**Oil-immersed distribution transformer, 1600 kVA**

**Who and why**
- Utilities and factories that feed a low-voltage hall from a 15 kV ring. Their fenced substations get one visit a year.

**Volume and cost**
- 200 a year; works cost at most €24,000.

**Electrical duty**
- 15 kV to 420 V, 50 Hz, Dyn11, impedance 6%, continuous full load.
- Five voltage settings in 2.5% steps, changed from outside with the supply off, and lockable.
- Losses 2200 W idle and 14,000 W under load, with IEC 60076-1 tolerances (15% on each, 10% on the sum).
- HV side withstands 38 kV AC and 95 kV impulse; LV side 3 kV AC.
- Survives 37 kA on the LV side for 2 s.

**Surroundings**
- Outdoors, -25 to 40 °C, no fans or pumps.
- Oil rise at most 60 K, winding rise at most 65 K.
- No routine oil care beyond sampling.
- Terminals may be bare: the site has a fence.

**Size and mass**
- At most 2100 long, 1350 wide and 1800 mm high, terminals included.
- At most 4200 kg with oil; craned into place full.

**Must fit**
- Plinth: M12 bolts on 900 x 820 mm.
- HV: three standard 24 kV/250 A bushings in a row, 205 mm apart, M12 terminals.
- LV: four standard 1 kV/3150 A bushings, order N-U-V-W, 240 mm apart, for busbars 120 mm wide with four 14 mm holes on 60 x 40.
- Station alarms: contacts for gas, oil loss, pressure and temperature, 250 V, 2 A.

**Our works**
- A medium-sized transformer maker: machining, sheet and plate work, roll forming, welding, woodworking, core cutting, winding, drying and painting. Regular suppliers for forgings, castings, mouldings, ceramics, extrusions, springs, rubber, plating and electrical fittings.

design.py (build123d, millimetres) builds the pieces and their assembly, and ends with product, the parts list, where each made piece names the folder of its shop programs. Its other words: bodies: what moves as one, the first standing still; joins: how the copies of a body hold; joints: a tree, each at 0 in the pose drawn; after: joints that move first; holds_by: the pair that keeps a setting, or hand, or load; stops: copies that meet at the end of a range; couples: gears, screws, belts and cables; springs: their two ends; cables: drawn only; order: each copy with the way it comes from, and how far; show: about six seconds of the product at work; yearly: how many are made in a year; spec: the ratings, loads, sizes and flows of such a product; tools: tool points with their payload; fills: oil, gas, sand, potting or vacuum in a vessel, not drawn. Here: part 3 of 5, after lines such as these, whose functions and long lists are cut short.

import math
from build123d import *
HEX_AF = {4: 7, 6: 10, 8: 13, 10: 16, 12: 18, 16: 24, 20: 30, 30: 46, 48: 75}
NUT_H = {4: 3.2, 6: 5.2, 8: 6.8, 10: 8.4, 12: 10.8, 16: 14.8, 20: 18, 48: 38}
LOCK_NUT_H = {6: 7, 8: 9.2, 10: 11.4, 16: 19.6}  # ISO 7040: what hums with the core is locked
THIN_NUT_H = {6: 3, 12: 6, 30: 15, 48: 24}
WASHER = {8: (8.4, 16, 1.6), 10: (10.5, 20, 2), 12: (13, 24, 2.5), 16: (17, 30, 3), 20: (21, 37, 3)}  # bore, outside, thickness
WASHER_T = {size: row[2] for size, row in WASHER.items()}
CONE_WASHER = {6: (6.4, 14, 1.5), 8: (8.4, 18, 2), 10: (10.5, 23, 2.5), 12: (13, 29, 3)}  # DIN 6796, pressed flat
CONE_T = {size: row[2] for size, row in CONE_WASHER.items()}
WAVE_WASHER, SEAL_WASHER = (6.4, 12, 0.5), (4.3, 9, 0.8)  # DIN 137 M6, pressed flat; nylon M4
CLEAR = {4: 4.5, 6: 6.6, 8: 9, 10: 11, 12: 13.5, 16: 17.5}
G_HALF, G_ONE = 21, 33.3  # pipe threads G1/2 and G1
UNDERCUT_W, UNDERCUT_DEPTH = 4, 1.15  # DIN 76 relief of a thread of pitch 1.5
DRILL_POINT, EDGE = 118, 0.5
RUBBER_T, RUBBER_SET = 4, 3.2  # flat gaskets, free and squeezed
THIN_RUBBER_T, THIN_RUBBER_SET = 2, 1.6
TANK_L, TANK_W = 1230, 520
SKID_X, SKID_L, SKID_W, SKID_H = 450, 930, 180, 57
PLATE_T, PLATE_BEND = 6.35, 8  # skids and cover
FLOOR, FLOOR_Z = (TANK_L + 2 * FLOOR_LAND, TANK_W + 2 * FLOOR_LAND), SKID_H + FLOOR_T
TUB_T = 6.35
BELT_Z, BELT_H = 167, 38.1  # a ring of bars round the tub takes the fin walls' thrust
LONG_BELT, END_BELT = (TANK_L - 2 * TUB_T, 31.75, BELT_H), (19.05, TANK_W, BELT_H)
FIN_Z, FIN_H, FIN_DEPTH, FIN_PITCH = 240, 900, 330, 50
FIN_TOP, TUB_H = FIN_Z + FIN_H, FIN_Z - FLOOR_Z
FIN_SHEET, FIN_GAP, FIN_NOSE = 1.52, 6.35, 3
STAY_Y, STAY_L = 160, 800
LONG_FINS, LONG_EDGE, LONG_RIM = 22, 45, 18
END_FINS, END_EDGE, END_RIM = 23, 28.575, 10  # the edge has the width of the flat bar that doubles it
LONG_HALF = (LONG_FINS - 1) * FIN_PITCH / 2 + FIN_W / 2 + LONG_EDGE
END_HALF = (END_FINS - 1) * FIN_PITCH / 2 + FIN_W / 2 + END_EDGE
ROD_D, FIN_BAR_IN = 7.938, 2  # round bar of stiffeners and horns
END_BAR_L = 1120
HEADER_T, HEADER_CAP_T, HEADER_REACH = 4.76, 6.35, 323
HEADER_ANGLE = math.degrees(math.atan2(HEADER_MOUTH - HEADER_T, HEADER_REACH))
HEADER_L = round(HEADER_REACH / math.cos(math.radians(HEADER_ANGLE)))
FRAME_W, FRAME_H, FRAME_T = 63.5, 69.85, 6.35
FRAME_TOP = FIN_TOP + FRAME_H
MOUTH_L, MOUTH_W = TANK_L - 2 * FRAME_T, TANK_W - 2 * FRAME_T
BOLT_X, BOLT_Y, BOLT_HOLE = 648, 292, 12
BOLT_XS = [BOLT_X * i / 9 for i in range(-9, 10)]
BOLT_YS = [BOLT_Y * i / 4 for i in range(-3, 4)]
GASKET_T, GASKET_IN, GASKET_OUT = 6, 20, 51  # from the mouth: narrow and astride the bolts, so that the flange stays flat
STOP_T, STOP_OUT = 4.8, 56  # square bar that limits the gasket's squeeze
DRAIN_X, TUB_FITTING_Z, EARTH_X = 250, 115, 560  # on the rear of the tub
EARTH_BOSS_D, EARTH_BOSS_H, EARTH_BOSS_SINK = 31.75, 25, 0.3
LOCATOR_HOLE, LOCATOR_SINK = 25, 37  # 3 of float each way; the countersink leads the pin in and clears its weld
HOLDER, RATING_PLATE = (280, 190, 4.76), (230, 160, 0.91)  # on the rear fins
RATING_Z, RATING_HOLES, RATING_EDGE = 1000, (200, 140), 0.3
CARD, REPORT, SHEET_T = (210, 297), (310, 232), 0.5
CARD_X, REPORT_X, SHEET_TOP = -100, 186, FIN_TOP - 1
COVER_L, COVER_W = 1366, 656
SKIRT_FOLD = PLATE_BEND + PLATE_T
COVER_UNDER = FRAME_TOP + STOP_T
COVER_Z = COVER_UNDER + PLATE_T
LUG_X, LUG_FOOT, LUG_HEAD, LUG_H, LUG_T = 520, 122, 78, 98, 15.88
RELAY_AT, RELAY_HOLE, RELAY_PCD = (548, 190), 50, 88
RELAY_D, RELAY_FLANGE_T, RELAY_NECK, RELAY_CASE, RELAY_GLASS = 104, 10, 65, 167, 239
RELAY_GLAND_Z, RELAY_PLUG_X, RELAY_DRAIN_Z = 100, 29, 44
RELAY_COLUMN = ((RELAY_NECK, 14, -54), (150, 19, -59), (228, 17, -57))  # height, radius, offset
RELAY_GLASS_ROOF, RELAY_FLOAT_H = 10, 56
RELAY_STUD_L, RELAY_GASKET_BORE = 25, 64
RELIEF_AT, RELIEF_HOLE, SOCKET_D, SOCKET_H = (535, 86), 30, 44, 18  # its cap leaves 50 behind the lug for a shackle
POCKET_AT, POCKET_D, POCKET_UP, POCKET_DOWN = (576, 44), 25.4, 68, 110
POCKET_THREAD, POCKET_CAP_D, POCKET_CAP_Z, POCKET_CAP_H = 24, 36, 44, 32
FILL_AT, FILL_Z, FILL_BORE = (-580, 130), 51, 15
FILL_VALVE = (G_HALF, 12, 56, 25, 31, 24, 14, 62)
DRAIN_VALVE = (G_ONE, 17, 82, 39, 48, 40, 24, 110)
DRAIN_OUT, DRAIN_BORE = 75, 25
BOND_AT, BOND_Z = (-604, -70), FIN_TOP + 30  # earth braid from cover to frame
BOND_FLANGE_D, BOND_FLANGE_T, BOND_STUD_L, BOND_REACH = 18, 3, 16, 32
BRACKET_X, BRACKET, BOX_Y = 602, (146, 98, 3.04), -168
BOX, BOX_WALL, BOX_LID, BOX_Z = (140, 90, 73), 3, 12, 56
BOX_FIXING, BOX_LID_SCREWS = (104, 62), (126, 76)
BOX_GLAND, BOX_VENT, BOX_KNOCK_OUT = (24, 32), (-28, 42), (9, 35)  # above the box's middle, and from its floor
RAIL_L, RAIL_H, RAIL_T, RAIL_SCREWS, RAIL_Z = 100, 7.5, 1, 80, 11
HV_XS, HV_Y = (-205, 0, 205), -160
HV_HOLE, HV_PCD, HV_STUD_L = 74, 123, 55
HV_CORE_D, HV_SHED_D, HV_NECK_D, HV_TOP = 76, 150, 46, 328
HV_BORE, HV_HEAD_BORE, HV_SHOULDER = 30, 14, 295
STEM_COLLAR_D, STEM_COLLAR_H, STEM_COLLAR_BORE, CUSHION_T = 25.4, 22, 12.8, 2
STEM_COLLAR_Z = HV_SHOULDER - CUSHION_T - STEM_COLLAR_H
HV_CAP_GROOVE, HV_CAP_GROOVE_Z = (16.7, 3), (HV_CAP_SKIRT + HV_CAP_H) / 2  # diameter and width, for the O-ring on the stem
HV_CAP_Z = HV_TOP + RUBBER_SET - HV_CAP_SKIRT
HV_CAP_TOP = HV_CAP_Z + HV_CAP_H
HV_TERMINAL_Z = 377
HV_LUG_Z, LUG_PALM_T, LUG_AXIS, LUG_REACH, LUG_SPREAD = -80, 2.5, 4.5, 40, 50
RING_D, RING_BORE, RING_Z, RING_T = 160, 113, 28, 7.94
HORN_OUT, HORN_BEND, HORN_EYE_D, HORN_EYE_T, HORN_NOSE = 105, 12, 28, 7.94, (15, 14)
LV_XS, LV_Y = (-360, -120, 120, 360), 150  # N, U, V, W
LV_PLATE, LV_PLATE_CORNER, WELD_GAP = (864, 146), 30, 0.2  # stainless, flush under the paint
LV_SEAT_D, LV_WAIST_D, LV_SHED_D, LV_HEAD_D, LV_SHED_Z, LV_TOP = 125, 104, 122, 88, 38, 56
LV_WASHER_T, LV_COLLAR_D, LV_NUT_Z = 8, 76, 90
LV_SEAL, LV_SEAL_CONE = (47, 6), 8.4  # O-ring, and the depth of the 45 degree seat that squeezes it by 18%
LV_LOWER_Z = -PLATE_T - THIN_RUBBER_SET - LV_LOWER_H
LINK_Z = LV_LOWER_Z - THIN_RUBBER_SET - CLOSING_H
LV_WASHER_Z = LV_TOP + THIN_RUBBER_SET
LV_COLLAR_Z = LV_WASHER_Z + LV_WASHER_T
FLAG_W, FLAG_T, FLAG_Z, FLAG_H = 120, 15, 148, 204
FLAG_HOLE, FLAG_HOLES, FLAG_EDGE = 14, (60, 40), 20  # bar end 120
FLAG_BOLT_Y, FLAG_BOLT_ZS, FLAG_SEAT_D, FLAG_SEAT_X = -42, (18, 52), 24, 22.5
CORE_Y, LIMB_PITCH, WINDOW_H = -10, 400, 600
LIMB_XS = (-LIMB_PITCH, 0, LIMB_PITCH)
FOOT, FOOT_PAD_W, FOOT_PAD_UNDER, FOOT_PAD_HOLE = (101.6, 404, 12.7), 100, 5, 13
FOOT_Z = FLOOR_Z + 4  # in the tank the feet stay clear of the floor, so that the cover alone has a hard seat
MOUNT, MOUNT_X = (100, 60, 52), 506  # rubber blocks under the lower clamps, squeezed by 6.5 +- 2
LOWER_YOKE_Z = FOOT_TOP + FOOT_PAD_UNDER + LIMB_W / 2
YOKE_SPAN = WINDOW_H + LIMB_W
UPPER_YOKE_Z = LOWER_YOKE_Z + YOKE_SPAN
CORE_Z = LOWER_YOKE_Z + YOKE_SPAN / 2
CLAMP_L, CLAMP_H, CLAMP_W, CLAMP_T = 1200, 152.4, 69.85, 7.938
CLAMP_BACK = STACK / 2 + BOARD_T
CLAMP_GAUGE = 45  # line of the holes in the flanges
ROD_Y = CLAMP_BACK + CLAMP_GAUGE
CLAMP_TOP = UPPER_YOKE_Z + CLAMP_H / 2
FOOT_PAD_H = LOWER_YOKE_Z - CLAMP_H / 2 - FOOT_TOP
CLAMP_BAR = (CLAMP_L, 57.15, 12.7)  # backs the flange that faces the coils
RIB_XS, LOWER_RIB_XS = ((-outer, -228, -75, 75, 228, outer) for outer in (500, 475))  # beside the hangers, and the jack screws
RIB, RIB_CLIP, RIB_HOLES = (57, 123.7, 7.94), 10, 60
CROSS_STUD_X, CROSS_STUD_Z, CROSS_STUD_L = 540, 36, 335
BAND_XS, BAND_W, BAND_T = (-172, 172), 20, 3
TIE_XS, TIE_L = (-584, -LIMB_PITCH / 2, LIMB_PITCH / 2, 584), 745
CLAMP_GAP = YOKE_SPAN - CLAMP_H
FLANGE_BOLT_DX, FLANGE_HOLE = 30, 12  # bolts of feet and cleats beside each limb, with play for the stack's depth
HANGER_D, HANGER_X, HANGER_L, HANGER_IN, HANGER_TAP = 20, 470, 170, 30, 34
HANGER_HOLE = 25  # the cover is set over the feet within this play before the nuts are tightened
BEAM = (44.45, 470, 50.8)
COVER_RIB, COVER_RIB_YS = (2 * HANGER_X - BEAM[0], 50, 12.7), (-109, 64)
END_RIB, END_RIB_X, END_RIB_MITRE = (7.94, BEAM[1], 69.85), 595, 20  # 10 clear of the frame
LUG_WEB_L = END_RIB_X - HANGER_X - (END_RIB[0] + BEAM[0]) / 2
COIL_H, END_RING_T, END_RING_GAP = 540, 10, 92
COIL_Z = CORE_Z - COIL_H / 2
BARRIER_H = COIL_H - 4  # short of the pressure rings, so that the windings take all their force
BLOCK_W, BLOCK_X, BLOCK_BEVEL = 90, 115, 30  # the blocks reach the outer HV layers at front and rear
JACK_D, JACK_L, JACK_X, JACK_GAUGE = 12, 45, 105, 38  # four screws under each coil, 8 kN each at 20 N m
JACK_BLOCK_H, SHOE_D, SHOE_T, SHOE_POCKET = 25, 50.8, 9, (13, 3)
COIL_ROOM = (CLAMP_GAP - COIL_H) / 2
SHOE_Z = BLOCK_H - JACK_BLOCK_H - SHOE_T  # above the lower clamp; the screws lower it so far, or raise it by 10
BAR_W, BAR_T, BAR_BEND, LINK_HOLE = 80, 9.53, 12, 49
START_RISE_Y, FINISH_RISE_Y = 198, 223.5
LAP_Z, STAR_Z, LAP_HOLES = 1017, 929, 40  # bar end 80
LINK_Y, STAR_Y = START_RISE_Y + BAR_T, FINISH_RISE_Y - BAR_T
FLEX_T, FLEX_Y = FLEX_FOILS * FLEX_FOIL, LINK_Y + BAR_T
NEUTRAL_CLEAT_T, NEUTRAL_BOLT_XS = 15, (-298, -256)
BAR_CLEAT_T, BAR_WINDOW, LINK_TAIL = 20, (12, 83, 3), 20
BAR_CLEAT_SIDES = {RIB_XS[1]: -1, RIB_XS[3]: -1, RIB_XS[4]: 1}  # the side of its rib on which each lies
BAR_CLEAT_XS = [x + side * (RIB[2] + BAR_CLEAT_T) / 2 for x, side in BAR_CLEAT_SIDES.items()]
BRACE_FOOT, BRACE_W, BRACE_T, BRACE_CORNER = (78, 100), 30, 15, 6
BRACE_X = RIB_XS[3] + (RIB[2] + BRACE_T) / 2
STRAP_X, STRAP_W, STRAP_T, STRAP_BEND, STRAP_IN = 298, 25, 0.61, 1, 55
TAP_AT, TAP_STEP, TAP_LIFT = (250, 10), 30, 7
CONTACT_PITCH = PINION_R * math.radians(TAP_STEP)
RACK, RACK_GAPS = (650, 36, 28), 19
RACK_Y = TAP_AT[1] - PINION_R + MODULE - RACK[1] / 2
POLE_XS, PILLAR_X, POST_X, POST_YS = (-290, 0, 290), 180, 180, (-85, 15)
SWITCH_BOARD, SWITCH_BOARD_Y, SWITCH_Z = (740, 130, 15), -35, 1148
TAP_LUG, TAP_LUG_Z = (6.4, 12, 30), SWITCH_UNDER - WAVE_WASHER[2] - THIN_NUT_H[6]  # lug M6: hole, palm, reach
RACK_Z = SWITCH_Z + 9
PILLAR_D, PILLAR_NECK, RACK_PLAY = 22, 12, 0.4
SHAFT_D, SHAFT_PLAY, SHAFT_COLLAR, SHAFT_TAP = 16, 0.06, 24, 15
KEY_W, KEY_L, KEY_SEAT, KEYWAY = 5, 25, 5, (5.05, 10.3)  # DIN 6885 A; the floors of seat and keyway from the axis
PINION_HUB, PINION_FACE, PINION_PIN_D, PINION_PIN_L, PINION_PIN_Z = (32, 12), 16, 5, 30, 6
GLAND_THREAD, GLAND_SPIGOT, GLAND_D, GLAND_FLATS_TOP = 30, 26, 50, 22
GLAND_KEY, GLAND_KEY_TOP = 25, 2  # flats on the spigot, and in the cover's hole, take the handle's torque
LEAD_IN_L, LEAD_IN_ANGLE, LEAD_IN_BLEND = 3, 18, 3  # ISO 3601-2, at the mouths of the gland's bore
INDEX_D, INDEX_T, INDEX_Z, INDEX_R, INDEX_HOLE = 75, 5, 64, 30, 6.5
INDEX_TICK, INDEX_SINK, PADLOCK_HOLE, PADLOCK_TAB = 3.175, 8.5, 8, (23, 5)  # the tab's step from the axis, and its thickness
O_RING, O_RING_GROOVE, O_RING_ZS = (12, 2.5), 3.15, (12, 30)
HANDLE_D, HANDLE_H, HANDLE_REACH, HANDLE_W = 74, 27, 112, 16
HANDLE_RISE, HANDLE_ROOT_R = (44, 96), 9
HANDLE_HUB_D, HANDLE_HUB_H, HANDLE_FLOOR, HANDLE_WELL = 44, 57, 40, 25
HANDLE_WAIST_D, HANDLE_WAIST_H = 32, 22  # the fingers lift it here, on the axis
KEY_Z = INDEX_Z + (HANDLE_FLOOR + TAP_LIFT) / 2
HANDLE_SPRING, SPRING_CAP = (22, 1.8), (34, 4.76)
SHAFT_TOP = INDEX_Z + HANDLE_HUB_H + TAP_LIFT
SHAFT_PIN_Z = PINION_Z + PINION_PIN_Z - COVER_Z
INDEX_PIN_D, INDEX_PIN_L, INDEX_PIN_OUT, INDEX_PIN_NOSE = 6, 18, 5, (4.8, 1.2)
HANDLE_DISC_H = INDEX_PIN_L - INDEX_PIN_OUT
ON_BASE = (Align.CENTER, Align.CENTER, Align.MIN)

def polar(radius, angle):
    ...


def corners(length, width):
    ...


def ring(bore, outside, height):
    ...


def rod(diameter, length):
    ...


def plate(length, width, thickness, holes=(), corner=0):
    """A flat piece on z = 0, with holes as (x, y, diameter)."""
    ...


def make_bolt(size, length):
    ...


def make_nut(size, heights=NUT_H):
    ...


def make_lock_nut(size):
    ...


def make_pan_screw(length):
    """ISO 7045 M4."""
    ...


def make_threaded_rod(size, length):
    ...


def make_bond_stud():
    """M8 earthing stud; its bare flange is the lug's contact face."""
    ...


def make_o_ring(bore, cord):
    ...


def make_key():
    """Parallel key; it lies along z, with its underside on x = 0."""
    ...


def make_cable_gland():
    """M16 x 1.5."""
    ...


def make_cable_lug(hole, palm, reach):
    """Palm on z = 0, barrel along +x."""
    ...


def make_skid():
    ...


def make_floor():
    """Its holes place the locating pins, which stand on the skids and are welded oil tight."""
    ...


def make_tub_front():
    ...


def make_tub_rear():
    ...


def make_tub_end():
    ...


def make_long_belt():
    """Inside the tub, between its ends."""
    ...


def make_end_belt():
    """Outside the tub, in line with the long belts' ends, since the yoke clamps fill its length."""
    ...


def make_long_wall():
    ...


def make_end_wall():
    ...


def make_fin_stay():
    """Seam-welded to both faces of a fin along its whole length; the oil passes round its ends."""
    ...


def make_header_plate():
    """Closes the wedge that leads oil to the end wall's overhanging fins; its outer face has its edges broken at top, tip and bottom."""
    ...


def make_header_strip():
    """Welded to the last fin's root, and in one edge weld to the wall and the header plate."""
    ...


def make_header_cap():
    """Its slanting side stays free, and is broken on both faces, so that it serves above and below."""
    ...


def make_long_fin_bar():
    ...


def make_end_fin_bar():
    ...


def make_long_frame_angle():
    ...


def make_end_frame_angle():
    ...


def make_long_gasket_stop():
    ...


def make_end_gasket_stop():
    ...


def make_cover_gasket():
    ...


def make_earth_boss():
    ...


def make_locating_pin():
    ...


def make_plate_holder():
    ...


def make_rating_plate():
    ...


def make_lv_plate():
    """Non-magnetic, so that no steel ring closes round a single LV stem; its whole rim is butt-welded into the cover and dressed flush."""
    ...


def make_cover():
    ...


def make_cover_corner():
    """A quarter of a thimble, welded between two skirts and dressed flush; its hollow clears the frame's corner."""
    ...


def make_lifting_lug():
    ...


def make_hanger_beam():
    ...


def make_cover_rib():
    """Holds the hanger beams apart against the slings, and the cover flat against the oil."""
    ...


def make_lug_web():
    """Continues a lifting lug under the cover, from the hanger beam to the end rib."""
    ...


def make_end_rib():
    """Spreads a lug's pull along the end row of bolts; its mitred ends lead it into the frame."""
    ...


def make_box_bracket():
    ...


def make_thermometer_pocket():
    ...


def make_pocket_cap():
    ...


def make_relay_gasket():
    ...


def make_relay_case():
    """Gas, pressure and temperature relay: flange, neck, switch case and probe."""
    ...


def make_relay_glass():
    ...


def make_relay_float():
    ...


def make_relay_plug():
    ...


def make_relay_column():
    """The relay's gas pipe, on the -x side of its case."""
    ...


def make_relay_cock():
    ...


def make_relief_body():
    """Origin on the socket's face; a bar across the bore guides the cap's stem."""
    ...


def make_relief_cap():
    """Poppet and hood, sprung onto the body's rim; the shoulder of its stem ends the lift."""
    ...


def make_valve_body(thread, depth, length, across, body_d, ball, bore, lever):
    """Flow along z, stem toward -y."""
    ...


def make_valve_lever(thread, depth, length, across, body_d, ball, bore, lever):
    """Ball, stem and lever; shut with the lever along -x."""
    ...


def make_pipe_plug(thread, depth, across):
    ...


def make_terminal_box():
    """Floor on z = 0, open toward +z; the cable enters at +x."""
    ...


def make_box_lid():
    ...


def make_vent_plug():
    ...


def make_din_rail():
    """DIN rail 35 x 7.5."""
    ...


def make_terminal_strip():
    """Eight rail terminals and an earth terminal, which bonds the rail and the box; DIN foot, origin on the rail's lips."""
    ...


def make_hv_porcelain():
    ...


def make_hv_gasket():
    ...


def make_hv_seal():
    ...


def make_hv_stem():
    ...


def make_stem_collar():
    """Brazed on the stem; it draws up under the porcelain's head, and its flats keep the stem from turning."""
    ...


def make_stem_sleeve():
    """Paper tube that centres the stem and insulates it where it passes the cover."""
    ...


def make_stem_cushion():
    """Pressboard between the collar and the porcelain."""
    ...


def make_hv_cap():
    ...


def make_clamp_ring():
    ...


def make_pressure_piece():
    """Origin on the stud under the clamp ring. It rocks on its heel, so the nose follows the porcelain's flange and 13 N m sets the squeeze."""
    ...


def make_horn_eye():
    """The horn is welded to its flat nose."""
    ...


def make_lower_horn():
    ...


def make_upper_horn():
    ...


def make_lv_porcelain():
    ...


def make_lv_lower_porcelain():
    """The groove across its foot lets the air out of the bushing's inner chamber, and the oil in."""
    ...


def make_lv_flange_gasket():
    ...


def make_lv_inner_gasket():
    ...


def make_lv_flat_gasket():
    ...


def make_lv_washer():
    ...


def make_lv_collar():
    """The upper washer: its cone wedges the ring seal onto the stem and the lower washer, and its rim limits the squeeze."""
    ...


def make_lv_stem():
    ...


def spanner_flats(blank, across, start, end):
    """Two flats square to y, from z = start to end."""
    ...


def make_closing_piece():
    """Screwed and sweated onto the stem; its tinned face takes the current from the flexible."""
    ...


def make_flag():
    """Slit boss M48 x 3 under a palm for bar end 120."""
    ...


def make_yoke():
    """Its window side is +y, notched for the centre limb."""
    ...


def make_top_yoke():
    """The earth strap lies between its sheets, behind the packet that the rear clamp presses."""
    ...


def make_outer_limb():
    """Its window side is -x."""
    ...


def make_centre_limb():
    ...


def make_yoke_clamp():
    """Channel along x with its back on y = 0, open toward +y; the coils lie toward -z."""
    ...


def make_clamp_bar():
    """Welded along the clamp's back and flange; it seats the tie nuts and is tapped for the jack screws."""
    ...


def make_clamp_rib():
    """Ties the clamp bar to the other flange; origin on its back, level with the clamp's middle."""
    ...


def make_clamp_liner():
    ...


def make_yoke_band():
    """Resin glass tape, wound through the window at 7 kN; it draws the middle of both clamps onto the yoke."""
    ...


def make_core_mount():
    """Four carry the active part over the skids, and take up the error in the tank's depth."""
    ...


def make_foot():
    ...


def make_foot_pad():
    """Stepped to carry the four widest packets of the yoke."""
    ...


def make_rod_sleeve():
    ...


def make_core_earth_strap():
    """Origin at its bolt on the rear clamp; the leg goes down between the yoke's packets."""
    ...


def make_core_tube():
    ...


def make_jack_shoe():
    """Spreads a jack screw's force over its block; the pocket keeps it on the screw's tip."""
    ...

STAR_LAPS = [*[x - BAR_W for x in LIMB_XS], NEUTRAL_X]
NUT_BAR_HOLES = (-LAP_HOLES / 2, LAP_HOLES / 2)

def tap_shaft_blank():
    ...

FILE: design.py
def make_tap_shaft():
    """Origin level with the cover's top."""
    blank, seat = tap_shaft_blank(), make_key()
    with BuildPart() as shaft:
        add(blank)
        with Locations((KEY_SEAT, 0, KEY_Z)):
            add(seat, mode=Mode.SUBTRACT)
        with Locations(Plane.XZ * Pos(0, SHAFT_PIN_Z)):
            Hole(PINION_PIN_D / 2)
    return shaft.part


def tap_gland_blank(top=INDEX_Z):
    bore, crest, body, disc = SHAFT_D / 2, GLAND_THREAD / 2, GLAND_D / 2, INDEX_D / 2
    neck, thread_end, under = crest - UNDERCUT_DEPTH, RUBBER_SET - UNDERCUT_W, INDEX_Z - INDEX_T
    low, high, flare = LEAD_IN_L - GLAND_SPIGOT, INDEX_Z - LEAD_IN_L, math.tan(math.radians(LEAD_IN_ANGLE))
    with BuildPart() as blank:
        with BuildSketch(Plane.XZ) as profile:
            Polygon((bore, low), (bore + LEAD_IN_L * flare, -GLAND_SPIGOT), (neck, -GLAND_SPIGOT), (crest, UNDERCUT_DEPTH - GLAND_SPIGOT),
                    (crest, thread_end), (neck, thread_end), (neck, RUBBER_SET), (body, RUBBER_SET), (body, under), (disc, under),
                    (disc, top - EDGE), (disc - EDGE, top), (bore + (top - high) * flare, top), (bore, high), align=None)
            fillet(profile.vertices().group_by(Axis.X)[0], LEAD_IN_BLEND)
        revolve(axis=Axis.Z)
    return blank.part


def make_tap_gland():
    """The shaft's bearing, with five index holes and five padlock holes opposite."""
    body = spanner_flats(tap_gland_blank(), HEX_AF[GLAND_THREAD], RUBBER_SET, GLAND_FLATS_TOP)
    body = spanner_flats(body, GLAND_KEY, -GLAND_SPIGOT, GLAND_KEY_TOP)
    with BuildPart() as gland:
        add(body)
        with Locations(*[(x, y, INDEX_Z) for x, y in INDEX_HOLES]):
            CounterSinkHole(INDEX_HOLE / 2, INDEX_SINK / 2, INDEX_T, 90)
        for diameter, places in ((PADLOCK_HOLE, PADLOCK_HOLES), (INDEX_TICK, INDEX_TICKS)):
            with Locations(*[(x, y, INDEX_Z) for x, y in places]):
                Hole(diameter / 2, INDEX_T)
    return gland.part


def make_gland_gasket():
    return ring(GLAND_THREAD, HEX_AF[GLAND_THREAD], RUBBER_T)


def handle_plan():
    with BuildSketch() as plan:
        Circle(HANDLE_D / 2)
        Rectangle(HANDLE_REACH, HANDLE_W, align=(Align.MIN, Align.CENTER))
        fillet(plan.vertices().group_by(Axis.X)[-2], HANDLE_ROOT_R)
        fillet(plan.vertices().group_by(Axis.X)[-1], 6)
    return plan.sketch


def make_tap_handle():
    """It slides on the shaft's key, and so fits one way only."""
    plan = handle_plan()
    with BuildPart() as handle:
        extrude(plan, HANDLE_H)
        with BuildSketch(Plane.XZ):  # the lever rises from the disc toward its tip
            Polygon((-HANDLE_D, HANDLE_DISC_H), (HANDLE_RISE[0], HANDLE_DISC_H), (HANDLE_RISE[1], HANDLE_H), (-HANDLE_D, HANDLE_H), align=None)
        extrude(amount=HANDLE_D, both=True, mode=Mode.SUBTRACT)
        Cylinder(HANDLE_HUB_D / 2, HANDLE_HUB_H, align=ON_BASE)
        with BuildSketch(Plane.XY.offset(HANDLE_H)):
            Circle(HANDLE_HUB_D / 2)
            Circle(HANDLE_WAIST_D / 2, mode=Mode.SUBTRACT)
        extrude(amount=HANDLE_WAIST_H, mode=Mode.SUBTRACT)
        with Locations((0, 0, HANDLE_HUB_H)):
            CounterBoreHole(SHAFT_D / 2, HANDLE_WELL / 2, HANDLE_HUB_H - HANDLE_FLOOR)
        Box(KEYWAY[1], KEYWAY[0], HANDLE_FLOOR, align=(Align.MIN, Align.CENTER, Align.MIN), mode=Mode.SUBTRACT)
        with Locations((0, -PADLOCK_TAB[0], PADLOCK_TAB[1])):
            Box(HANDLE_D, HANDLE_D, HANDLE_DISC_H, align=(Align.CENTER, Align.MAX, Align.MIN), mode=Mode.SUBTRACT)
        with Locations((0, INDEX_R)):
            Hole(INDEX_PIN_D / 2)
        with Locations((0, -INDEX_R)):
            Hole(PADLOCK_HOLE / 2)
    return handle.part


def make_handle_spring():
    outside, wire = HANDLE_SPRING
    return ring(outside - 2 * wire, outside, SHAFT_TOP - INDEX_Z - HANDLE_FLOOR)


def make_spring_cap():
    return ring(CLEAR[6], *SPRING_CAP)


# ================================================================ places
FLIP = Rot(180, 0, 0)
TO_FRONT, TO_REAR, TO_RIGHT, TO_LEFT = Rot(90, 0, 0), Rot(-90, 0, 0), Rot(0, 90, 0), Rot(0, -90, 0)  # where a piece's z points
UPRIGHT_YZ = Plane.YZ.location
BOTH_SIDES = (Rot(0, 0, 0), Rot(0, 0, 180))
SQUEEZE, THIN_SQUEEZE = Pos(0, 0, (RUBBER_SET - RUBBER_T) / 2), Pos(0, 0, (THIN_RUBBER_SET - THIN_RUBBER_T) / 2)

COVER_BOLTS = [(x, y) for y in (-BOLT_Y, BOLT_Y) for x in BOLT_XS] + [(x, y) for x in (-BOLT_X, BOLT_X) for y in BOLT_YS]
COVER_HOLES = [(BOLT_HOLE, COVER_BOLTS), (HV_HOLE, [(x, HV_Y) for x in HV_XS]), (RELAY_HOLE, [RELAY_AT]),
               (RELIEF_HOLE, [RELIEF_AT]), (POCKET_D + 2 * WELD_GAP, [POCKET_AT]), (FILL_BORE, [FILL_AT])]
FIN_MID = Pos(0, 0, FIN_Z + FIN_H / 2)
TUB_MID = Pos(0, 0, (FIN_Z + FLOOR_Z) / 2)
LONG_WALLS = [side * FIN_MID * Pos(0, TANK_W / 2) for side in BOTH_SIDES]
END_WALLS = [side * FIN_MID * Pos(TANK_L / 2, 0) * Rot(0, 0, -90) for side in BOTH_SIDES]
FINS = [wall * Pos(FIN_PITCH * (i - (count - 1) / 2), 0) for walls, count in ((LONG_WALLS, LONG_FINS), (END_WALLS, END_FINS))
        for wall in walls for i in range(count)]
HEADERS = [FIN_MID * turn for turn in (Rot(0, 0, 0), Rot(0, 180, 0), Rot(180, 0, 0), Rot(0, 0, 180))]  # front right, front left, rear right, rear left
HEADER_HEEL = Pos(LONG_HALF + HEADER_T, -TANK_W / 2) * Rot(0, 0, HEADER_ANGLE)
FIN_BARS = [side * Pos(0, 0, z) for side in BOTH_SIDES for z in (FIN_Z - ROD_D / 2, FIN_TOP + ROD_D / 2)]
DRAIN = Pos(DRAIN_X, TANK_W / 2, TUB_FITTING_Z) * TO_REAR
EARTHS = [Pos(x, TANK_W / 2, TUB_FITTING_Z) * TO_REAR for x in (-EARTH_X, EARTH_X)]
RATING = Pos(0, TANK_W / 2 + FIN_DEPTH, RATING_Z) * TO_REAR
RATING_SCREWS = [RATING * Pos(x, y) for x, y in corners(*RATING_HOLES)]

COVER_CORNERS = [Pos(x, y, COVER_Z) * Rot(0, 0, turn)
                 for (x, y), turn in zip(corners(COVER_L - 2 * SKIRT_FOLD, COVER_W - 2 * SKIRT_FOLD), (180, 90, 270, 0))]
COVER_RIBS = [Pos(0, y + COVER_RIB[2] / 2, COVER_UNDER) * TO_FRONT for y in COVER_RIB_YS]
LUG_WEBS = [side * Pos(HANGER_X + (BEAM[0] + LUG_WEB_L) / 2, LUG_T / 2, COVER_UNDER) * TO_FRONT for side in reversed(BOTH_SIDES)]  # left, right
RELAY, RELIEF, POCKET, FILL, TAP = (Pos(*at, COVER_Z) for at in (RELAY_AT, RELIEF_AT, POCKET_AT, FILL_AT, TAP_AT))
RELAY_STUDS = [RELAY * Pos(*polar(RELAY_PCD / 2, 45 + 90 * i)) for i in range(4)]
RELAY_SIDE = RELAY * Rot(0, 0, -15)
RELAY_COCKS = [RELAY_SIDE * Pos(-RELAY_D / 2 - 10, 0, RELAY_COLUMN[-1][0]), RELAY * Pos(-30, 0, RELAY_DRAIN_Z) * TO_LEFT]  # gas bleed, oil sample
BONDS = [Pos(*BOND_AT, COVER_Z) * Rot(0, 0, 135), Pos(-TANK_L / 2, BOND_AT[1] + 110, BOND_Z) * TO_LEFT * Rot(0, 0, -90)]
BOX_FLOOR = Pos(BRACKET_X + BRACKET[2], BOX_Y, COVER_Z + BOX_Z) * UPRIGHT_YZ
BOX_SCREWS = [BOX_FLOOR * Pos(x, y) for x, y in corners(*BOX_FIXING)]
GLANDS = [RELAY * Pos(RELAY_D / 2 + 1, 0, RELAY_GLAND_Z) * TO_RIGHT, BOX_FLOOR * Pos(BOX[0] / 2, *BOX_GLAND) * TO_RIGHT]

HV = [Pos(x, HV_Y, COVER_Z) * Rot(0, 0, -90) for x in HV_XS]  # a bushing's x points to the front
HV_STUDS = [at * Rot(0, 0, 90 * i) * Pos(HV_PCD / 2, 0) for at in HV for i in range(4)]
HV_NUT_SEATS = [at * Pos(0, 0, RING_Z + RING_T + (HORN_EYE_T if i % 4 == 0 else 0)) for i, at in enumerate(HV_STUDS)]

HV_LUGS = [at * Pos(0, 0, HV_LUG_Z) * Rot(0, 0, side * LUG_SPREAD) * turn for at in HV for side, turn in ((-1, FLIP), (1, Rot(0, 0, 0)))]
HV_WASHER_ZS = (HV_TERMINAL_Z, HV_TERMINAL_Z + WASHER_T[12])
HV_NUT_ZS = (HV_CAP_TOP + HORN_EYE_T, HV_TERMINAL_Z - NUT_H[12], HV_TERMINAL_Z + 2 * WASHER_T[12],
             HV_LUG_Z + LUG_PALM_T, HV_LUG_Z - LUG_PALM_T - CONE_T[12] - NUT_H[12])
LV = [Pos(x, LV_Y, COVER_Z) for x in LV_XS]
LINK_SEATS = [at * Pos(0, 0, LINK_Z - FLEX_T) * FLIP for at in LV]
FLAG_HOLE_PLACES = [(x, FLAG_H - FLAG_EDGE - FLAG_HOLES[1] / 2 + z) for x, z in corners(*FLAG_HOLES)]
FLAG_BOLTS = [at * Pos(0, FLAG_BOLT_Y, FLAG_Z + z) * TO_LEFT for at in LV for z in FLAG_BOLT_ZS]

CORE = Pos(0, CORE_Y, CORE_Z)
CLAMPS = [Pos(0, CORE_Y, z) * turn * Pos(0, CLAMP_BACK) * Rot(0, over, 0)
          for z, over in ((LOWER_YOKE_Z, 180), (UPPER_YOKE_Z, 0)) for turn in BOTH_SIDES]  # rear, front; lower, upper
JACK_XS, FLANGE_BOLT_XS = ([x + side * dx for x in LIMB_XS for side in (-1, 1)] for dx in (JACK_X, FLANGE_BOLT_DX))
FLANGE_HOLES = [  # flange, gauge, diameter, places; the four clamps are drilled alike
    (-1, CLAMP_GAUGE, CLEAR[16], TIE_XS), (-1, JACK_GAUGE, CLEAR[JACK_D], JACK_XS),
    (1, CLAMP_GAUGE, CLEAR[16], TIE_XS), (1, CLAMP_GAUGE, FLANGE_HOLE, [STRAP_X, *NEUTRAL_BOLT_XS, *FLANGE_BOLT_XS]),
    (1, CLAMP_GAUGE, HANGER_HOLE, (-HANGER_X, HANGER_X)), (1, CLAMP_GAUGE, LOCATOR_HOLE, (-LIMB_PITCH, LIMB_PITCH)),
]
CLAMP_BAR_Y = CLAMP_T + CLAMP_BAR[1] / 2
BAR_TIES, BAR_JACKS = ([(x, gauge - CLAMP_BAR_Y) for x in xs] for gauge, xs in ((CLAMP_GAUGE, TIE_XS), (JACK_GAUGE, JACK_XS)))
RIBS = [at * Pos(x - RIB[2] / 2, CLAMP_T) * UPRIGHT_YZ for clamps, xs in ((CLAMPS[:2], LOWER_RIB_XS), (CLAMPS[2:], RIB_XS)) for at in clamps for x in xs]
RIB_BOLTS = [(CLAMP_GAUGE - CLAMP_T, side * RIB_HOLES / 2) for side in (-1, 1)]
BRACES = [CLAMPS[3] * Pos(side * BRACE_X - BRACE_T / 2, CLAMP_T) * UPRIGHT_YZ for side in (1, -1)]  # left, right
BRACE_BOLTS = [Pos(side * BRACE_X, CORE_Y - ROD_Y, UPPER_YOKE_Z + z) * turn for side, turn in ((-1, TO_RIGHT), (1, TO_LEFT)) for _, z in RIB_BOLTS]
BAR_CLEATS = [CLAMPS[2] * Pos(x - BAR_CLEAT_T / 2, CLAMP_T) * UPRIGHT_YZ for x in BAR_CLEAT_XS]
BAR_CLEAT_BOLTS = [Pos(x, CORE_Y + ROD_Y, UPPER_YOKE_Z + z) * Rot(0, 90 * side, 0)
                   for x, side in zip(BAR_CLEAT_XS, BAR_CLEAT_SIDES.values()) for _, z in RIB_BOLTS]
BANDS = [Pos(x, CORE_Y, z) * UPRIGHT_YZ for z in (LOWER_YOKE_Z, UPPER_YOKE_Z) for x in BAND_XS]
MOUNTS = [Pos(x, CORE_Y + side * (CLAMP_BACK + CLAMP_W / 2), (FLOOR_Z + LOWER_YOKE_Z - CLAMP_H / 2 - MOUNT[2]) / 2)
          for side in (1, -1) for x in (-MOUNT_X, MOUNT_X)]
ROD_YS = (CORE_Y + ROD_Y, CORE_Y - ROD_Y)
CROSS_STUDS = [Pos(x, CORE_Y, yoke + z) * TO_REAR for yoke in (LOWER_YOKE_Z, UPPER_YOKE_Z) for x, z in corners(2 * CROSS_STUD_X, 2 * CROSS_STUD_Z)]
CROSS_SEATS = [at * turn * Pos(0, 0, CLAMP_BACK + CLAMP_T) for turn in (Rot(0, 0, 0), FLIP) for at in CROSS_STUDS]
TIES = [Pos(x, y, CORE_Z) for y in ROD_YS for x in TIE_XS]
TIE_SEATS = [at * turn * Pos(0, 0, CLAMP_GAP / 2 + CLAMP_T + CLAMP_BAR[2]) for turn in (FLIP, Rot(0, 0, 0)) for at in TIES]
FEET = [Pos(x, CORE_Y, FOOT_Z) for x in (-LIMB_PITCH, LIMB_PITCH)]
FOOT_BOLTS, LOCATORS = corners(2 * FLANGE_BOLT_DX, 2 * ROD_Y), [(0, -ROD_Y), (0, ROD_Y)]
FLOOR_PINS = [(x, y) for x in (-LIMB_PITCH, LIMB_PITCH) for y in ROD_YS]
FOOT_SEATS = [at * Pos(x, y, FOOT[2] + FOOT_PAD_H + CLAMP_T) for at in FEET for x, y in FOOT_BOLTS]
HANGERS = [Pos(x, y, 0) for x in (-HANGER_X, HANGER_X) for y in ROD_YS]
HANGER_SEATS = [at * seat for seat in (Pos(0, 0, CLAMP_TOP), Pos(0, 0, CLAMP_TOP - CLAMP_T) * FLIP) for at in HANGERS]
NEUTRAL_BOLTS = [Pos(x, ROD_YS[0], CLAMP_TOP) for x in NEUTRAL_BOLT_XS]
CLEAT_BOLTS = [Pos(x, ROD_YS[1], CLAMP_TOP) for x in FLANGE_BOLT_XS]
STRAP = Pos(STRAP_X, ROD_YS[0], CLAMP_TOP)

COILS = [Pos(x, CORE_Y, COIL_Z) for x in LIMB_XS]
COIL_ENDS = [coil * Pos(0, 0, z) for z in (0, COIL_H - END_RING_T) for coil in COILS]
MAIN_GAPS = [coil * Pos(0, 0, (COIL_H - BARRIER_H) / 2) for coil in COILS]
BLOCKS, JACKS = ([coil * side * Pos(x, CLAMP_BACK + y, z) for side in BOTH_SIDES for coil in COILS for x in (-dx, dx)]  # six rear, six front
                 for dx, y, z in ((BLOCK_X, BLOCK_W / 2, 0), (JACK_X, JACK_GAUGE, -COIL_ROOM)))
START_XS, FLEX_XS, STAR_XS = ([lap + x for lap in laps for x in NUT_BAR_HOLES] for laps in (LIMB_XS, LV_XS[1:], STAR_LAPS))
# pairs of bolts: x, z, and y of the front and back of what they clamp; in phase W the two laps share a pair
START_PAIRS = [(x, LAP_Z, START_RISE_Y, FLEX_Y) for x in START_XS if x not in FLEX_XS]
FLEX_PAIRS = [(x, LAP_Z, LINK_Y, FLEX_Y + FLEX_T) for x in FLEX_XS if x not in START_XS]
SHARED_PAIRS = [(x, LAP_Z, START_RISE_Y, FLEX_Y + FLEX_T) for x in FLEX_XS if x in START_XS]
STAR_PAIRS = [(x, STAR_Z, STAR_Y, FINISH_RISE_Y + lap) for xs, lap in ((STAR_XS[:6], BAR_T), (STAR_XS[6:], FLEX_T)) for x in xs]
BOLT_PAIRS = START_PAIRS + FLEX_PAIRS + SHARED_PAIRS + STAR_PAIRS
LAP_BOLTS, SHARED_BOLTS, STAR_BOLTS = ([Pos(x, back, z + rise) * TO_REAR for x, z, _, back in pairs for rise in NUT_BAR_HOLES]
                                       for pairs in (START_PAIRS + FLEX_PAIRS, SHARED_PAIRS, STAR_PAIRS))
NUT_BARS = [Pos(x, front, z) * TO_FRONT for x, z, front, _ in BOLT_PAIRS]

CONTACT_XS = [x + CONTACT_PITCH * (i - 2.5) for x in POLE_XS for i in range(6)]
TAP_LUGS = [Pos(x, RACK_Y, TAP_LUG_Z) * Rot(0, 0, -90) * FLIP for x in CONTACT_XS]
POSTS = [(x, y) for x in (-POST_X, POST_X) for y in POST_YS]
PILLARS = [Pos(x, RACK_Y, SWITCH_Z) for x in (-PILLAR_X, PILLAR_X)]
PILLAR_TOP = RACK_Z + RACK[2] + RACK_PLAY - SWITCH_Z
INDEX_HOLES, PADLOCK_HOLES = ([polar(INDEX_R, side + TAP_STEP * i) for i in range(-2, 3)] for side in (90, 270))
INDEX_TICKS = [polar(INDEX_D / 2, TAP_STEP * i) for i in range(-2, 3)]  # on the rim, under the lever


def up(z):
    return Pos(0, 0, z)


def copies(piece, places, shift=Location()):
    return [place * shift * piece for place in places]


if __name__ == "__main__":
    washer = {size: ring(*row) for size, row in WASHER.items()}
    cone_washer = {size: ring(*row) for size, row in CONE_WASHER.items()}
    nut = {size: make_nut(size) for size in NUT_H}
    lock_nut = {size: make_lock_nut(size) for size in LOCK_NUT_H}

    assembly = Compound(children=[
        # tank
        up(SKID_H) * make_floor(),  # Floor-1
        *copies(make_skid(), [Pos(-SKID_X, 0), Pos(SKID_X, 0)]),  # Skid
        *copies(make_locating_pin(), [Pos(x, y, SKID_H) for x, y in FLOOR_PINS]),  # Locating pin
        TUB_MID * Pos(0, TUB_T - TANK_W / 2) * TO_FRONT * make_tub_front(),  # Tub front-1
        TUB_MID * Pos(0, TANK_W / 2) * TO_FRONT * make_tub_rear(),  # Tub rear-1
        *copies(make_tub_end(), BOTH_SIDES, TUB_MID * Pos(TANK_L / 2 - TUB_T, 0) * UPRIGHT_YZ),  # Tub end
        *copies(make_long_belt(), BOTH_SIDES, Pos(0, (TANK_W - LONG_BELT[1]) / 2 - TUB_T, BELT_Z)),  # Long belt
        *copies(make_end_belt(), BOTH_SIDES, Pos((TANK_L + END_BELT[0]) / 2, 0, BELT_Z)),  # End belt
        *copies(make_long_wall(), LONG_WALLS),  # Long wall
        *copies(make_end_wall(), END_WALLS),  # End wall
        *copies(make_fin_stay(), FINS, Pos(0, STAY_Y, -STAY_L / 2)),  # Fin stay
        *copies(make_header_plate(), HEADERS, HEADER_HEEL * Pos(-HEADER_T, -HEADER_L / 2) * UPRIGHT_YZ),  # Header plate
        *copies(make_header_strip(), [at * Pos(TANK_L / 2 + FIN_SHEET, END_EDGE / 2 - END_HALF) for at in HEADERS], UPRIGHT_YZ),  # Header strip
        *copies(make_header_cap(), [at * Pos(TANK_L / 2, -TANK_W / 2, end * (FIN_H + HEADER_CAP_T) / 2) for at in HEADERS for end in (-1, 1)]),  # Header cap
        *copies(make_long_fin_bar(), FIN_BARS, Pos(-TANK_L / 2, TANK_W / 2 + FIN_DEPTH - FIN_BAR_IN) * TO_RIGHT),  # Long fin bar
        *copies(make_end_fin_bar(), FIN_BARS, Pos(TANK_L / 2 + FIN_DEPTH - FIN_BAR_IN, -END_BAR_L / 2) * TO_REAR),  # End fin bar
        *copies(make_long_frame_angle(), BOTH_SIDES, Pos(0, MOUTH_W / 2, FRAME_TOP)),  # Long frame angle
        *copies(make_end_frame_angle(), BOTH_SIDES, Pos(MOUTH_L / 2, 0, FRAME_TOP) * Rot(0, 0, -90)),  # End frame angle
        *copies(make_long_gasket_stop(), BOTH_SIDES, Pos(0, MOUTH_W / 2 + STOP_OUT, FRAME_TOP)),  # Long gasket stop
        *copies(make_end_gasket_stop(), BOTH_SIDES, Pos(MOUTH_L / 2 + STOP_OUT, 0, FRAME_TOP)),  # End gasket stop
        *copies(make_earth_boss(), EARTHS),  # Earth boss
        *copies(cone_washer[12], EARTHS, up(EARTH_BOSS_H)),  # Earth washer
        *copies(make_bolt(12, 25), EARTHS, up(EARTH_BOSS_H + CONE_T[12])),  # Earth bolt
        DRAIN * ring(DRAIN_BORE, G_ONE, DRAIN_OUT - DRAIN_VALVE[2] / 2 + DRAIN_VALVE[1]),  # Drain nipple-1
        DRAIN * up(DRAIN_OUT) * make_valve_body(*DRAIN_VALVE),  # Drain valve-1
        DRAIN * up(DRAIN_OUT) * make_valve_lever(*DRAIN_VALVE),  # Drain lever-1
        DRAIN * up(DRAIN_OUT + DRAIN_VALVE[2] / 2) * make_pipe_plug(G_ONE, DRAIN_VALVE[1], DRAIN_VALVE[3]),  # Drain plug-1
        RATING * make_plate_holder(),  # Plate holder-1
        RATING * up(HOLDER[2]) * make_rating_plate(),  # Rating plate-1
        *copies(make_pan_screw(6), RATING_SCREWS, up(HOLDER[2] + RATING_PLATE[2])),  # Rating screw
        Pos(CARD_X, -TANK_W / 2 - FIN_DEPTH, SHEET_TOP - CARD[1] / 2) * TO_FRONT * plate(*CARD, SHEET_T),  # Instruction card-1
        Pos(REPORT_X, -TANK_W / 2 - FIN_DEPTH, SHEET_TOP - REPORT[1] / 2) * TO_FRONT * plate(*REPORT, SHEET_T),  # Report sleeve-1
        # cover
        up(FRAME_TOP + (STOP_T - GASKET_T) / 2) * make_cover_gasket(),  # Cover gasket-1
        up(COVER_Z) * make_cover(),  # Cover-1
        *copies(make_cover_corner(), COVER_CORNERS),  # Cover corner
        Pos(0, LV_Y, COVER_UNDER) * make_lv_plate(),  # LV plate-1
        *copies(washer[10], [Pos(x, y, z) for z in (COVER_Z, FRAME_TOP - FRAME_T - WASHER_T[10]) for x, y in COVER_BOLTS]),  # Cover washer
        *copies(make_bolt(10, 45), [Pos(x, y, COVER_Z + WASHER_T[10]) for x, y in COVER_BOLTS]),  # Cover bolt
        *copies(nut[10], [Pos(x, y, FRAME_TOP - FRAME_T - WASHER_T[10]) for x, y in COVER_BOLTS], FLIP),  # Cover nut
        *copies(make_lifting_lug(), [Pos(x, LUG_T / 2, COVER_Z) for x in (-LUG_X, LUG_X)], TO_FRONT),  # Lifting lug
        *copies(make_hanger_beam(), [Pos(x, 0, COVER_UNDER - BEAM[2]) for x in (-HANGER_X, HANGER_X)]),  # Hanger beam
        *copies(make_cover_rib(), COVER_RIBS),  # Cover rib
        *copies(make_lug_web(), LUG_WEBS),  # Lug web
        *copies(make_end_rib(), [Pos(x, 0, COVER_UNDER - END_RIB[2]) for x in (-END_RIB_X, END_RIB_X)]),  # End rib
        *copies(make_bond_stud(), BONDS),  # Bond stud
        *copies(make_cable_lug(*WASHER[8][:2], BOND_REACH), BONDS, up(BOND_FLANGE_T)),  # Bond lug
        *copies(cone_washer[8], BONDS, up(BOND_FLANGE_T + LUG_PALM_T)),  # Bond washer
        *copies(nut[8], BONDS, up(BOND_FLANGE_T + LUG_PALM_T + CONE_T[8])),  # Bond nut
        # relay, valves and terminal box
        *copies(rod(8, RELAY_STUD_L), RELAY_STUDS),  # Relay stud
        RELAY * SQUEEZE * make_relay_gasket(),  # Relay gasket-1
        RELAY * make_relay_case(),  # Relay case-1
        RELAY * up(RELAY_CASE) * make_relay_glass(),  # Relay glass-1
        RELAY * up(RELAY_GLASS - RELAY_GLASS_ROOF - RELAY_FLOAT_H) * make_relay_float(),  # Relay float-1
        *copies(make_relay_plug(), [RELAY * Pos(x, 0, RELAY_GLASS) for x in (-RELAY_PLUG_X, RELAY_PLUG_X)]),  # Relay plug
        RELAY_SIDE * make_relay_column(),  # Relay column-1
        *copies(make_relay_cock(), RELAY_COCKS),  # Relay cock
        *copies(washer[8], RELAY_STUDS, up(RUBBER_SET + RELAY_FLANGE_T)),  # Relay washer
        *copies(nut[8], RELAY_STUDS, up(RUBBER_SET + RELAY_FLANGE_T + WASHER_T[8])),  # Relay nut
        RELIEF * ring(G_ONE, SOCKET_D, SOCKET_H),  # Relief socket-1
        RELIEF * up(SOCKET_H) * make_relief_body(),  # Relief valve-1
        RELIEF * up(SOCKET_H) * make_relief_cap(),  # Relief cap-1
        POCKET * make_thermometer_pocket(),  # Thermometer pocket-1
        POCKET * up(POCKET_CAP_Z) * make_pocket_cap(),  # Pocket cap-1
        FILL * ring(FILL_BORE, G_HALF, FILL_Z - FILL_VALVE[2] / 2 + FILL_VALVE[1]),  # Fill nipple-1
        FILL * up(FILL_Z) * make_valve_body(*FILL_VALVE),  # Fill valve-1
        FILL * up(FILL_Z) * make_valve_lever(*FILL_VALVE),  # Fill lever-1
        FILL * up(FILL_Z + FILL_VALVE[2] / 2) * make_pipe_plug(G_HALF, FILL_VALVE[1], FILL_VALVE[3]),  # Fill plug-1
        Pos(BRACKET_X, BOX_Y, COVER_Z + BRACKET[1] / 2) * UPRIGHT_YZ * make_box_bracket(),  # Box bracket-1
        BOX_FLOOR * make_terminal_box(),  # Terminal box-1
        BOX_FLOOR * up(BOX[2] - BOX_LID) * make_box_lid(),  # Box lid-1
        *copies(make_pan_screw(16), [BOX_FLOOR * Pos(x, y, BOX[2] - 4) for x, y in corners(*BOX_LID_SCREWS)]),  # Lid screw
        *copies(ring(*SEAL_WASHER), BOX_SCREWS, up(BOX_WALL)),  # Box seal washer
        *copies(make_pan_screw(12), BOX_SCREWS, up(BOX_WALL + SEAL_WASHER[2])),  # Box screw
        *copies(nut[4], BOX_SCREWS, up(-BRACKET[2]) * FLIP),  # Box nut
        BOX_FLOOR * Pos(-BOX[0] / 2, *BOX_VENT) * TO_LEFT * make_vent_plug(),  # Vent plug-1
        BOX_FLOOR * up(RAIL_Z) * make_din_rail(),  # DIN rail-1
        *copies(make_pan_screw(8), [BOX_FLOOR * Pos(side * RAIL_SCREWS / 2, 0, RAIL_Z + RAIL_T) for side in (-1, 1)]),  # Rail screw
        BOX_FLOOR * up(RAIL_Z + RAIL_H) * make_terminal_strip(),  # Terminal strip-1
        *copies(make_cable_gland(), GLANDS),  # Cable gland
        # HV bushings
        *copies(rod(10, HV_STUD_L), HV_STUDS),  # HV stud
        *copies(make_hv_gasket(), HV, SQUEEZE),  # HV gasket
        *copies(make_hv_porcelain(), HV),  # HV porcelain
        *copies(make_pressure_piece(), HV_STUDS, up(RING_Z)),  # Pressure piece
        *copies(make_clamp_ring(), HV, up(RING_Z)),  # Clamp ring
        *copies(make_horn_eye(), [at * up(RING_Z + RING_T) for at in HV_STUDS[::4]] + [at * up(HV_CAP_TOP) for at in HV]),  # Horn eye
        *copies(make_lower_horn(), HV_STUDS[::4], up(RING_Z + RING_T + HORN_EYE_T / 2)),  # Lower horn
        *copies(make_upper_horn(), HV, up(HV_CAP_TOP + HORN_EYE_T / 2) * FLIP),  # Upper horn
        *copies(washer[10], HV_NUT_SEATS),  # Ring washer
        *copies(nut[10], HV_NUT_SEATS, up(WASHER_T[10])),  # Ring nut
        *copies(make_hv_stem(), HV),  # HV stem
        *copies(make_stem_collar(), HV, up(STEM_COLLAR_Z)),  # Stem collar
        *copies(make_stem_sleeve(), HV, up(HV_NUT_ZS[3] + NUT_H[12])),  # Stem sleeve
        *copies(make_stem_cushion(), HV, up(HV_SHOULDER - CUSHION_T)),  # Stem cushion
        *copies(make_hv_seal(), HV, up(HV_TOP) * SQUEEZE),  # HV seal
        *copies(make_hv_cap(), HV, up(HV_CAP_Z)),  # HV cap
        *copies(make_o_ring(*O_RING), HV, up(HV_CAP_Z + HV_CAP_GROOVE_Z)),  # HV ring seal
        *copies(washer[12], [at * up(z) for z in HV_WASHER_ZS for at in HV]),  # HV washer
        *copies(nut[12], [at * up(z) for z in HV_NUT_ZS for at in HV]),  # HV nut
        *copies(make_cable_lug(13, 24, LUG_REACH), HV_LUGS),  # HV lug
        *copies(cone_washer[12], HV, up(HV_LUG_Z - LUG_PALM_T) * FLIP),  # Lug washer
        # LV bushings
        *copies(make_lv_flange_gasket(), LV, SQUEEZE),  # LV flange gasket
        *copies(make_lv_porcelain(), LV),  # LV porcelain
        *copies(make_lv_inner_gasket(), LV, up(-PLATE_T - THIN_RUBBER_SET) * THIN_SQUEEZE),  # LV inner gasket
        *copies(make_lv_lower_porcelain(), LV, up(LV_LOWER_Z)),  # LV lower porcelain
        *copies(make_lv_flat_gasket(), [at * up(z) for z in (LV_LOWER_Z - THIN_RUBBER_SET, LV_TOP) for at in LV], THIN_SQUEEZE),  # LV flat gasket
        *copies(make_lv_stem(), LV),  # LV stem
        *copies(make_closing_piece(), LV, up(LINK_Z)),  # Closing piece
        *copies(make_lv_washer(), LV, up(LV_WASHER_Z)),  # LV washer
        *copies(make_o_ring(*LV_SEAL), LV, up(LV_COLLAR_Z + LV_SEAL_CONE * (1 - math.sqrt(0.5)))),  # LV ring seal
        *copies(make_lv_collar(), LV, up(LV_COLLAR_Z)),  # LV collar

        *copies(nut[48], LV, up(LV_NUT_Z) * Rot(0, 0, 30)),  # LV nut
        *copies(make_flag(), LV, up(FLAG_Z)),  # Flag
        *copies(cone_washer[10], [at * turn for turn in (Rot(0, 0, 0), FLIP) for at in FLAG_BOLTS], up(FLAG_SEAT_X)),  # Flag washer
        *copies(make_bolt(10, 65), FLAG_BOLTS, up(FLAG_SEAT_X + CONE_T[10])),  # Flag bolt
        *copies(nut[10], FLAG_BOLTS, FLIP * up(FLAG_SEAT_X + CONE_T[10])),  # Flag nut
        # core and clamps
        *copies(make_foot(), FEET),  # Foot
        *copies(make_foot_pad(), FEET, up(FOOT[2])),  # Foot pad
        CORE * up(-YOKE_SPAN / 2) * TO_FRONT * make_yoke(),  # Yoke-1
        CORE * up(YOKE_SPAN / 2) * TO_REAR * make_top_yoke(),  # Top yoke-1
        *copies(make_outer_limb(), [CORE * side for side in BOTH_SIDES], Pos(LIMB_PITCH, 0) * TO_FRONT),  # Outer limb
        CORE * TO_FRONT * make_centre_limb(),  # Centre limb-1
        *copies(make_clamp_liner(), CLAMPS, TO_FRONT),  # Clamp liner
        *copies(make_yoke_clamp(), CLAMPS),  # Yoke clamp
        *copies(make_clamp_bar(), CLAMPS, Pos(0, CLAMP_BAR_Y, CLAMP_T - CLAMP_H / 2)),  # Clamp bar
        *copies(make_clamp_rib(), RIBS),  # Clamp rib
        *copies(make_threaded_rod(16, CROSS_STUD_L), CROSS_STUDS, up(CROSS_STUD_L / 2)),  # Cross stud
        *copies(washer[16], CROSS_SEATS),  # Cross washer
        *copies(lock_nut[16], CROSS_SEATS, up(WASHER_T[16])),  # Cross nut
        *copies(make_yoke_band(), BANDS),  # Yoke band
        *copies(make_core_mount(), MOUNTS),  # Core mount
        *copies(cone_washer[10], FOOT_SEATS),  # Foot washer
        *copies(make_bolt(10, 50), FOOT_SEATS, up(CONE_T[10])),  # Foot bolt
        *copies(make_threaded_rod(16, TIE_L), TIES, up(TIE_L / 2)),  # Tie rod
        *copies(make_rod_sleeve(), TIES, up(-CLAMP_GAP / 2)),  # Rod sleeve
        *copies(washer[16], TIE_SEATS),  # Tie washer
        *copies(lock_nut[16], TIE_SEATS, up(WASHER_T[16])),  # Tie nut
        *copies(make_bolt(JACK_D, JACK_L), JACKS, up(SHOE_Z + SHOE_POCKET[1] - JACK_L) * FLIP),  # Jack screw
        *copies(make_nut(JACK_D, THIN_NUT_H), JACKS, up(-CLAMP_T - CLAMP_BAR[2]) * FLIP),  # Jack nut
        *copies(make_jack_shoe(), JACKS, up(SHOE_Z)),  # Jack shoe
        *copies(make_threaded_rod(HANGER_D, HANGER_L), HANGERS, up(COVER_UNDER - BEAM[2] + HANGER_IN)),  # Hanger
        *copies(nut[HANGER_D], HANGERS, up(COVER_UNDER - BEAM[2]) * FLIP),  # Beam nut
        *copies(washer[HANGER_D], HANGER_SEATS),  # Hanger washer
        *copies(nut[HANGER_D], HANGER_SEATS, up(WASHER_T[HANGER_D])),  # Hanger nut
        STRAP * make_core_earth_strap(),  # Core earth strap-1
        STRAP * up(STRAP_T) * washer[10],  # Strap washer-1
        STRAP * up(STRAP_T + WASHER_T[10]) * make_bolt(10, 25),  # Strap bolt-1
        STRAP * up(-CLAMP_T) * FLIP * lock_nut[10],  # Strap nut-1
        # coils
        *copies(make_core_tube(), COILS),  # Core tube
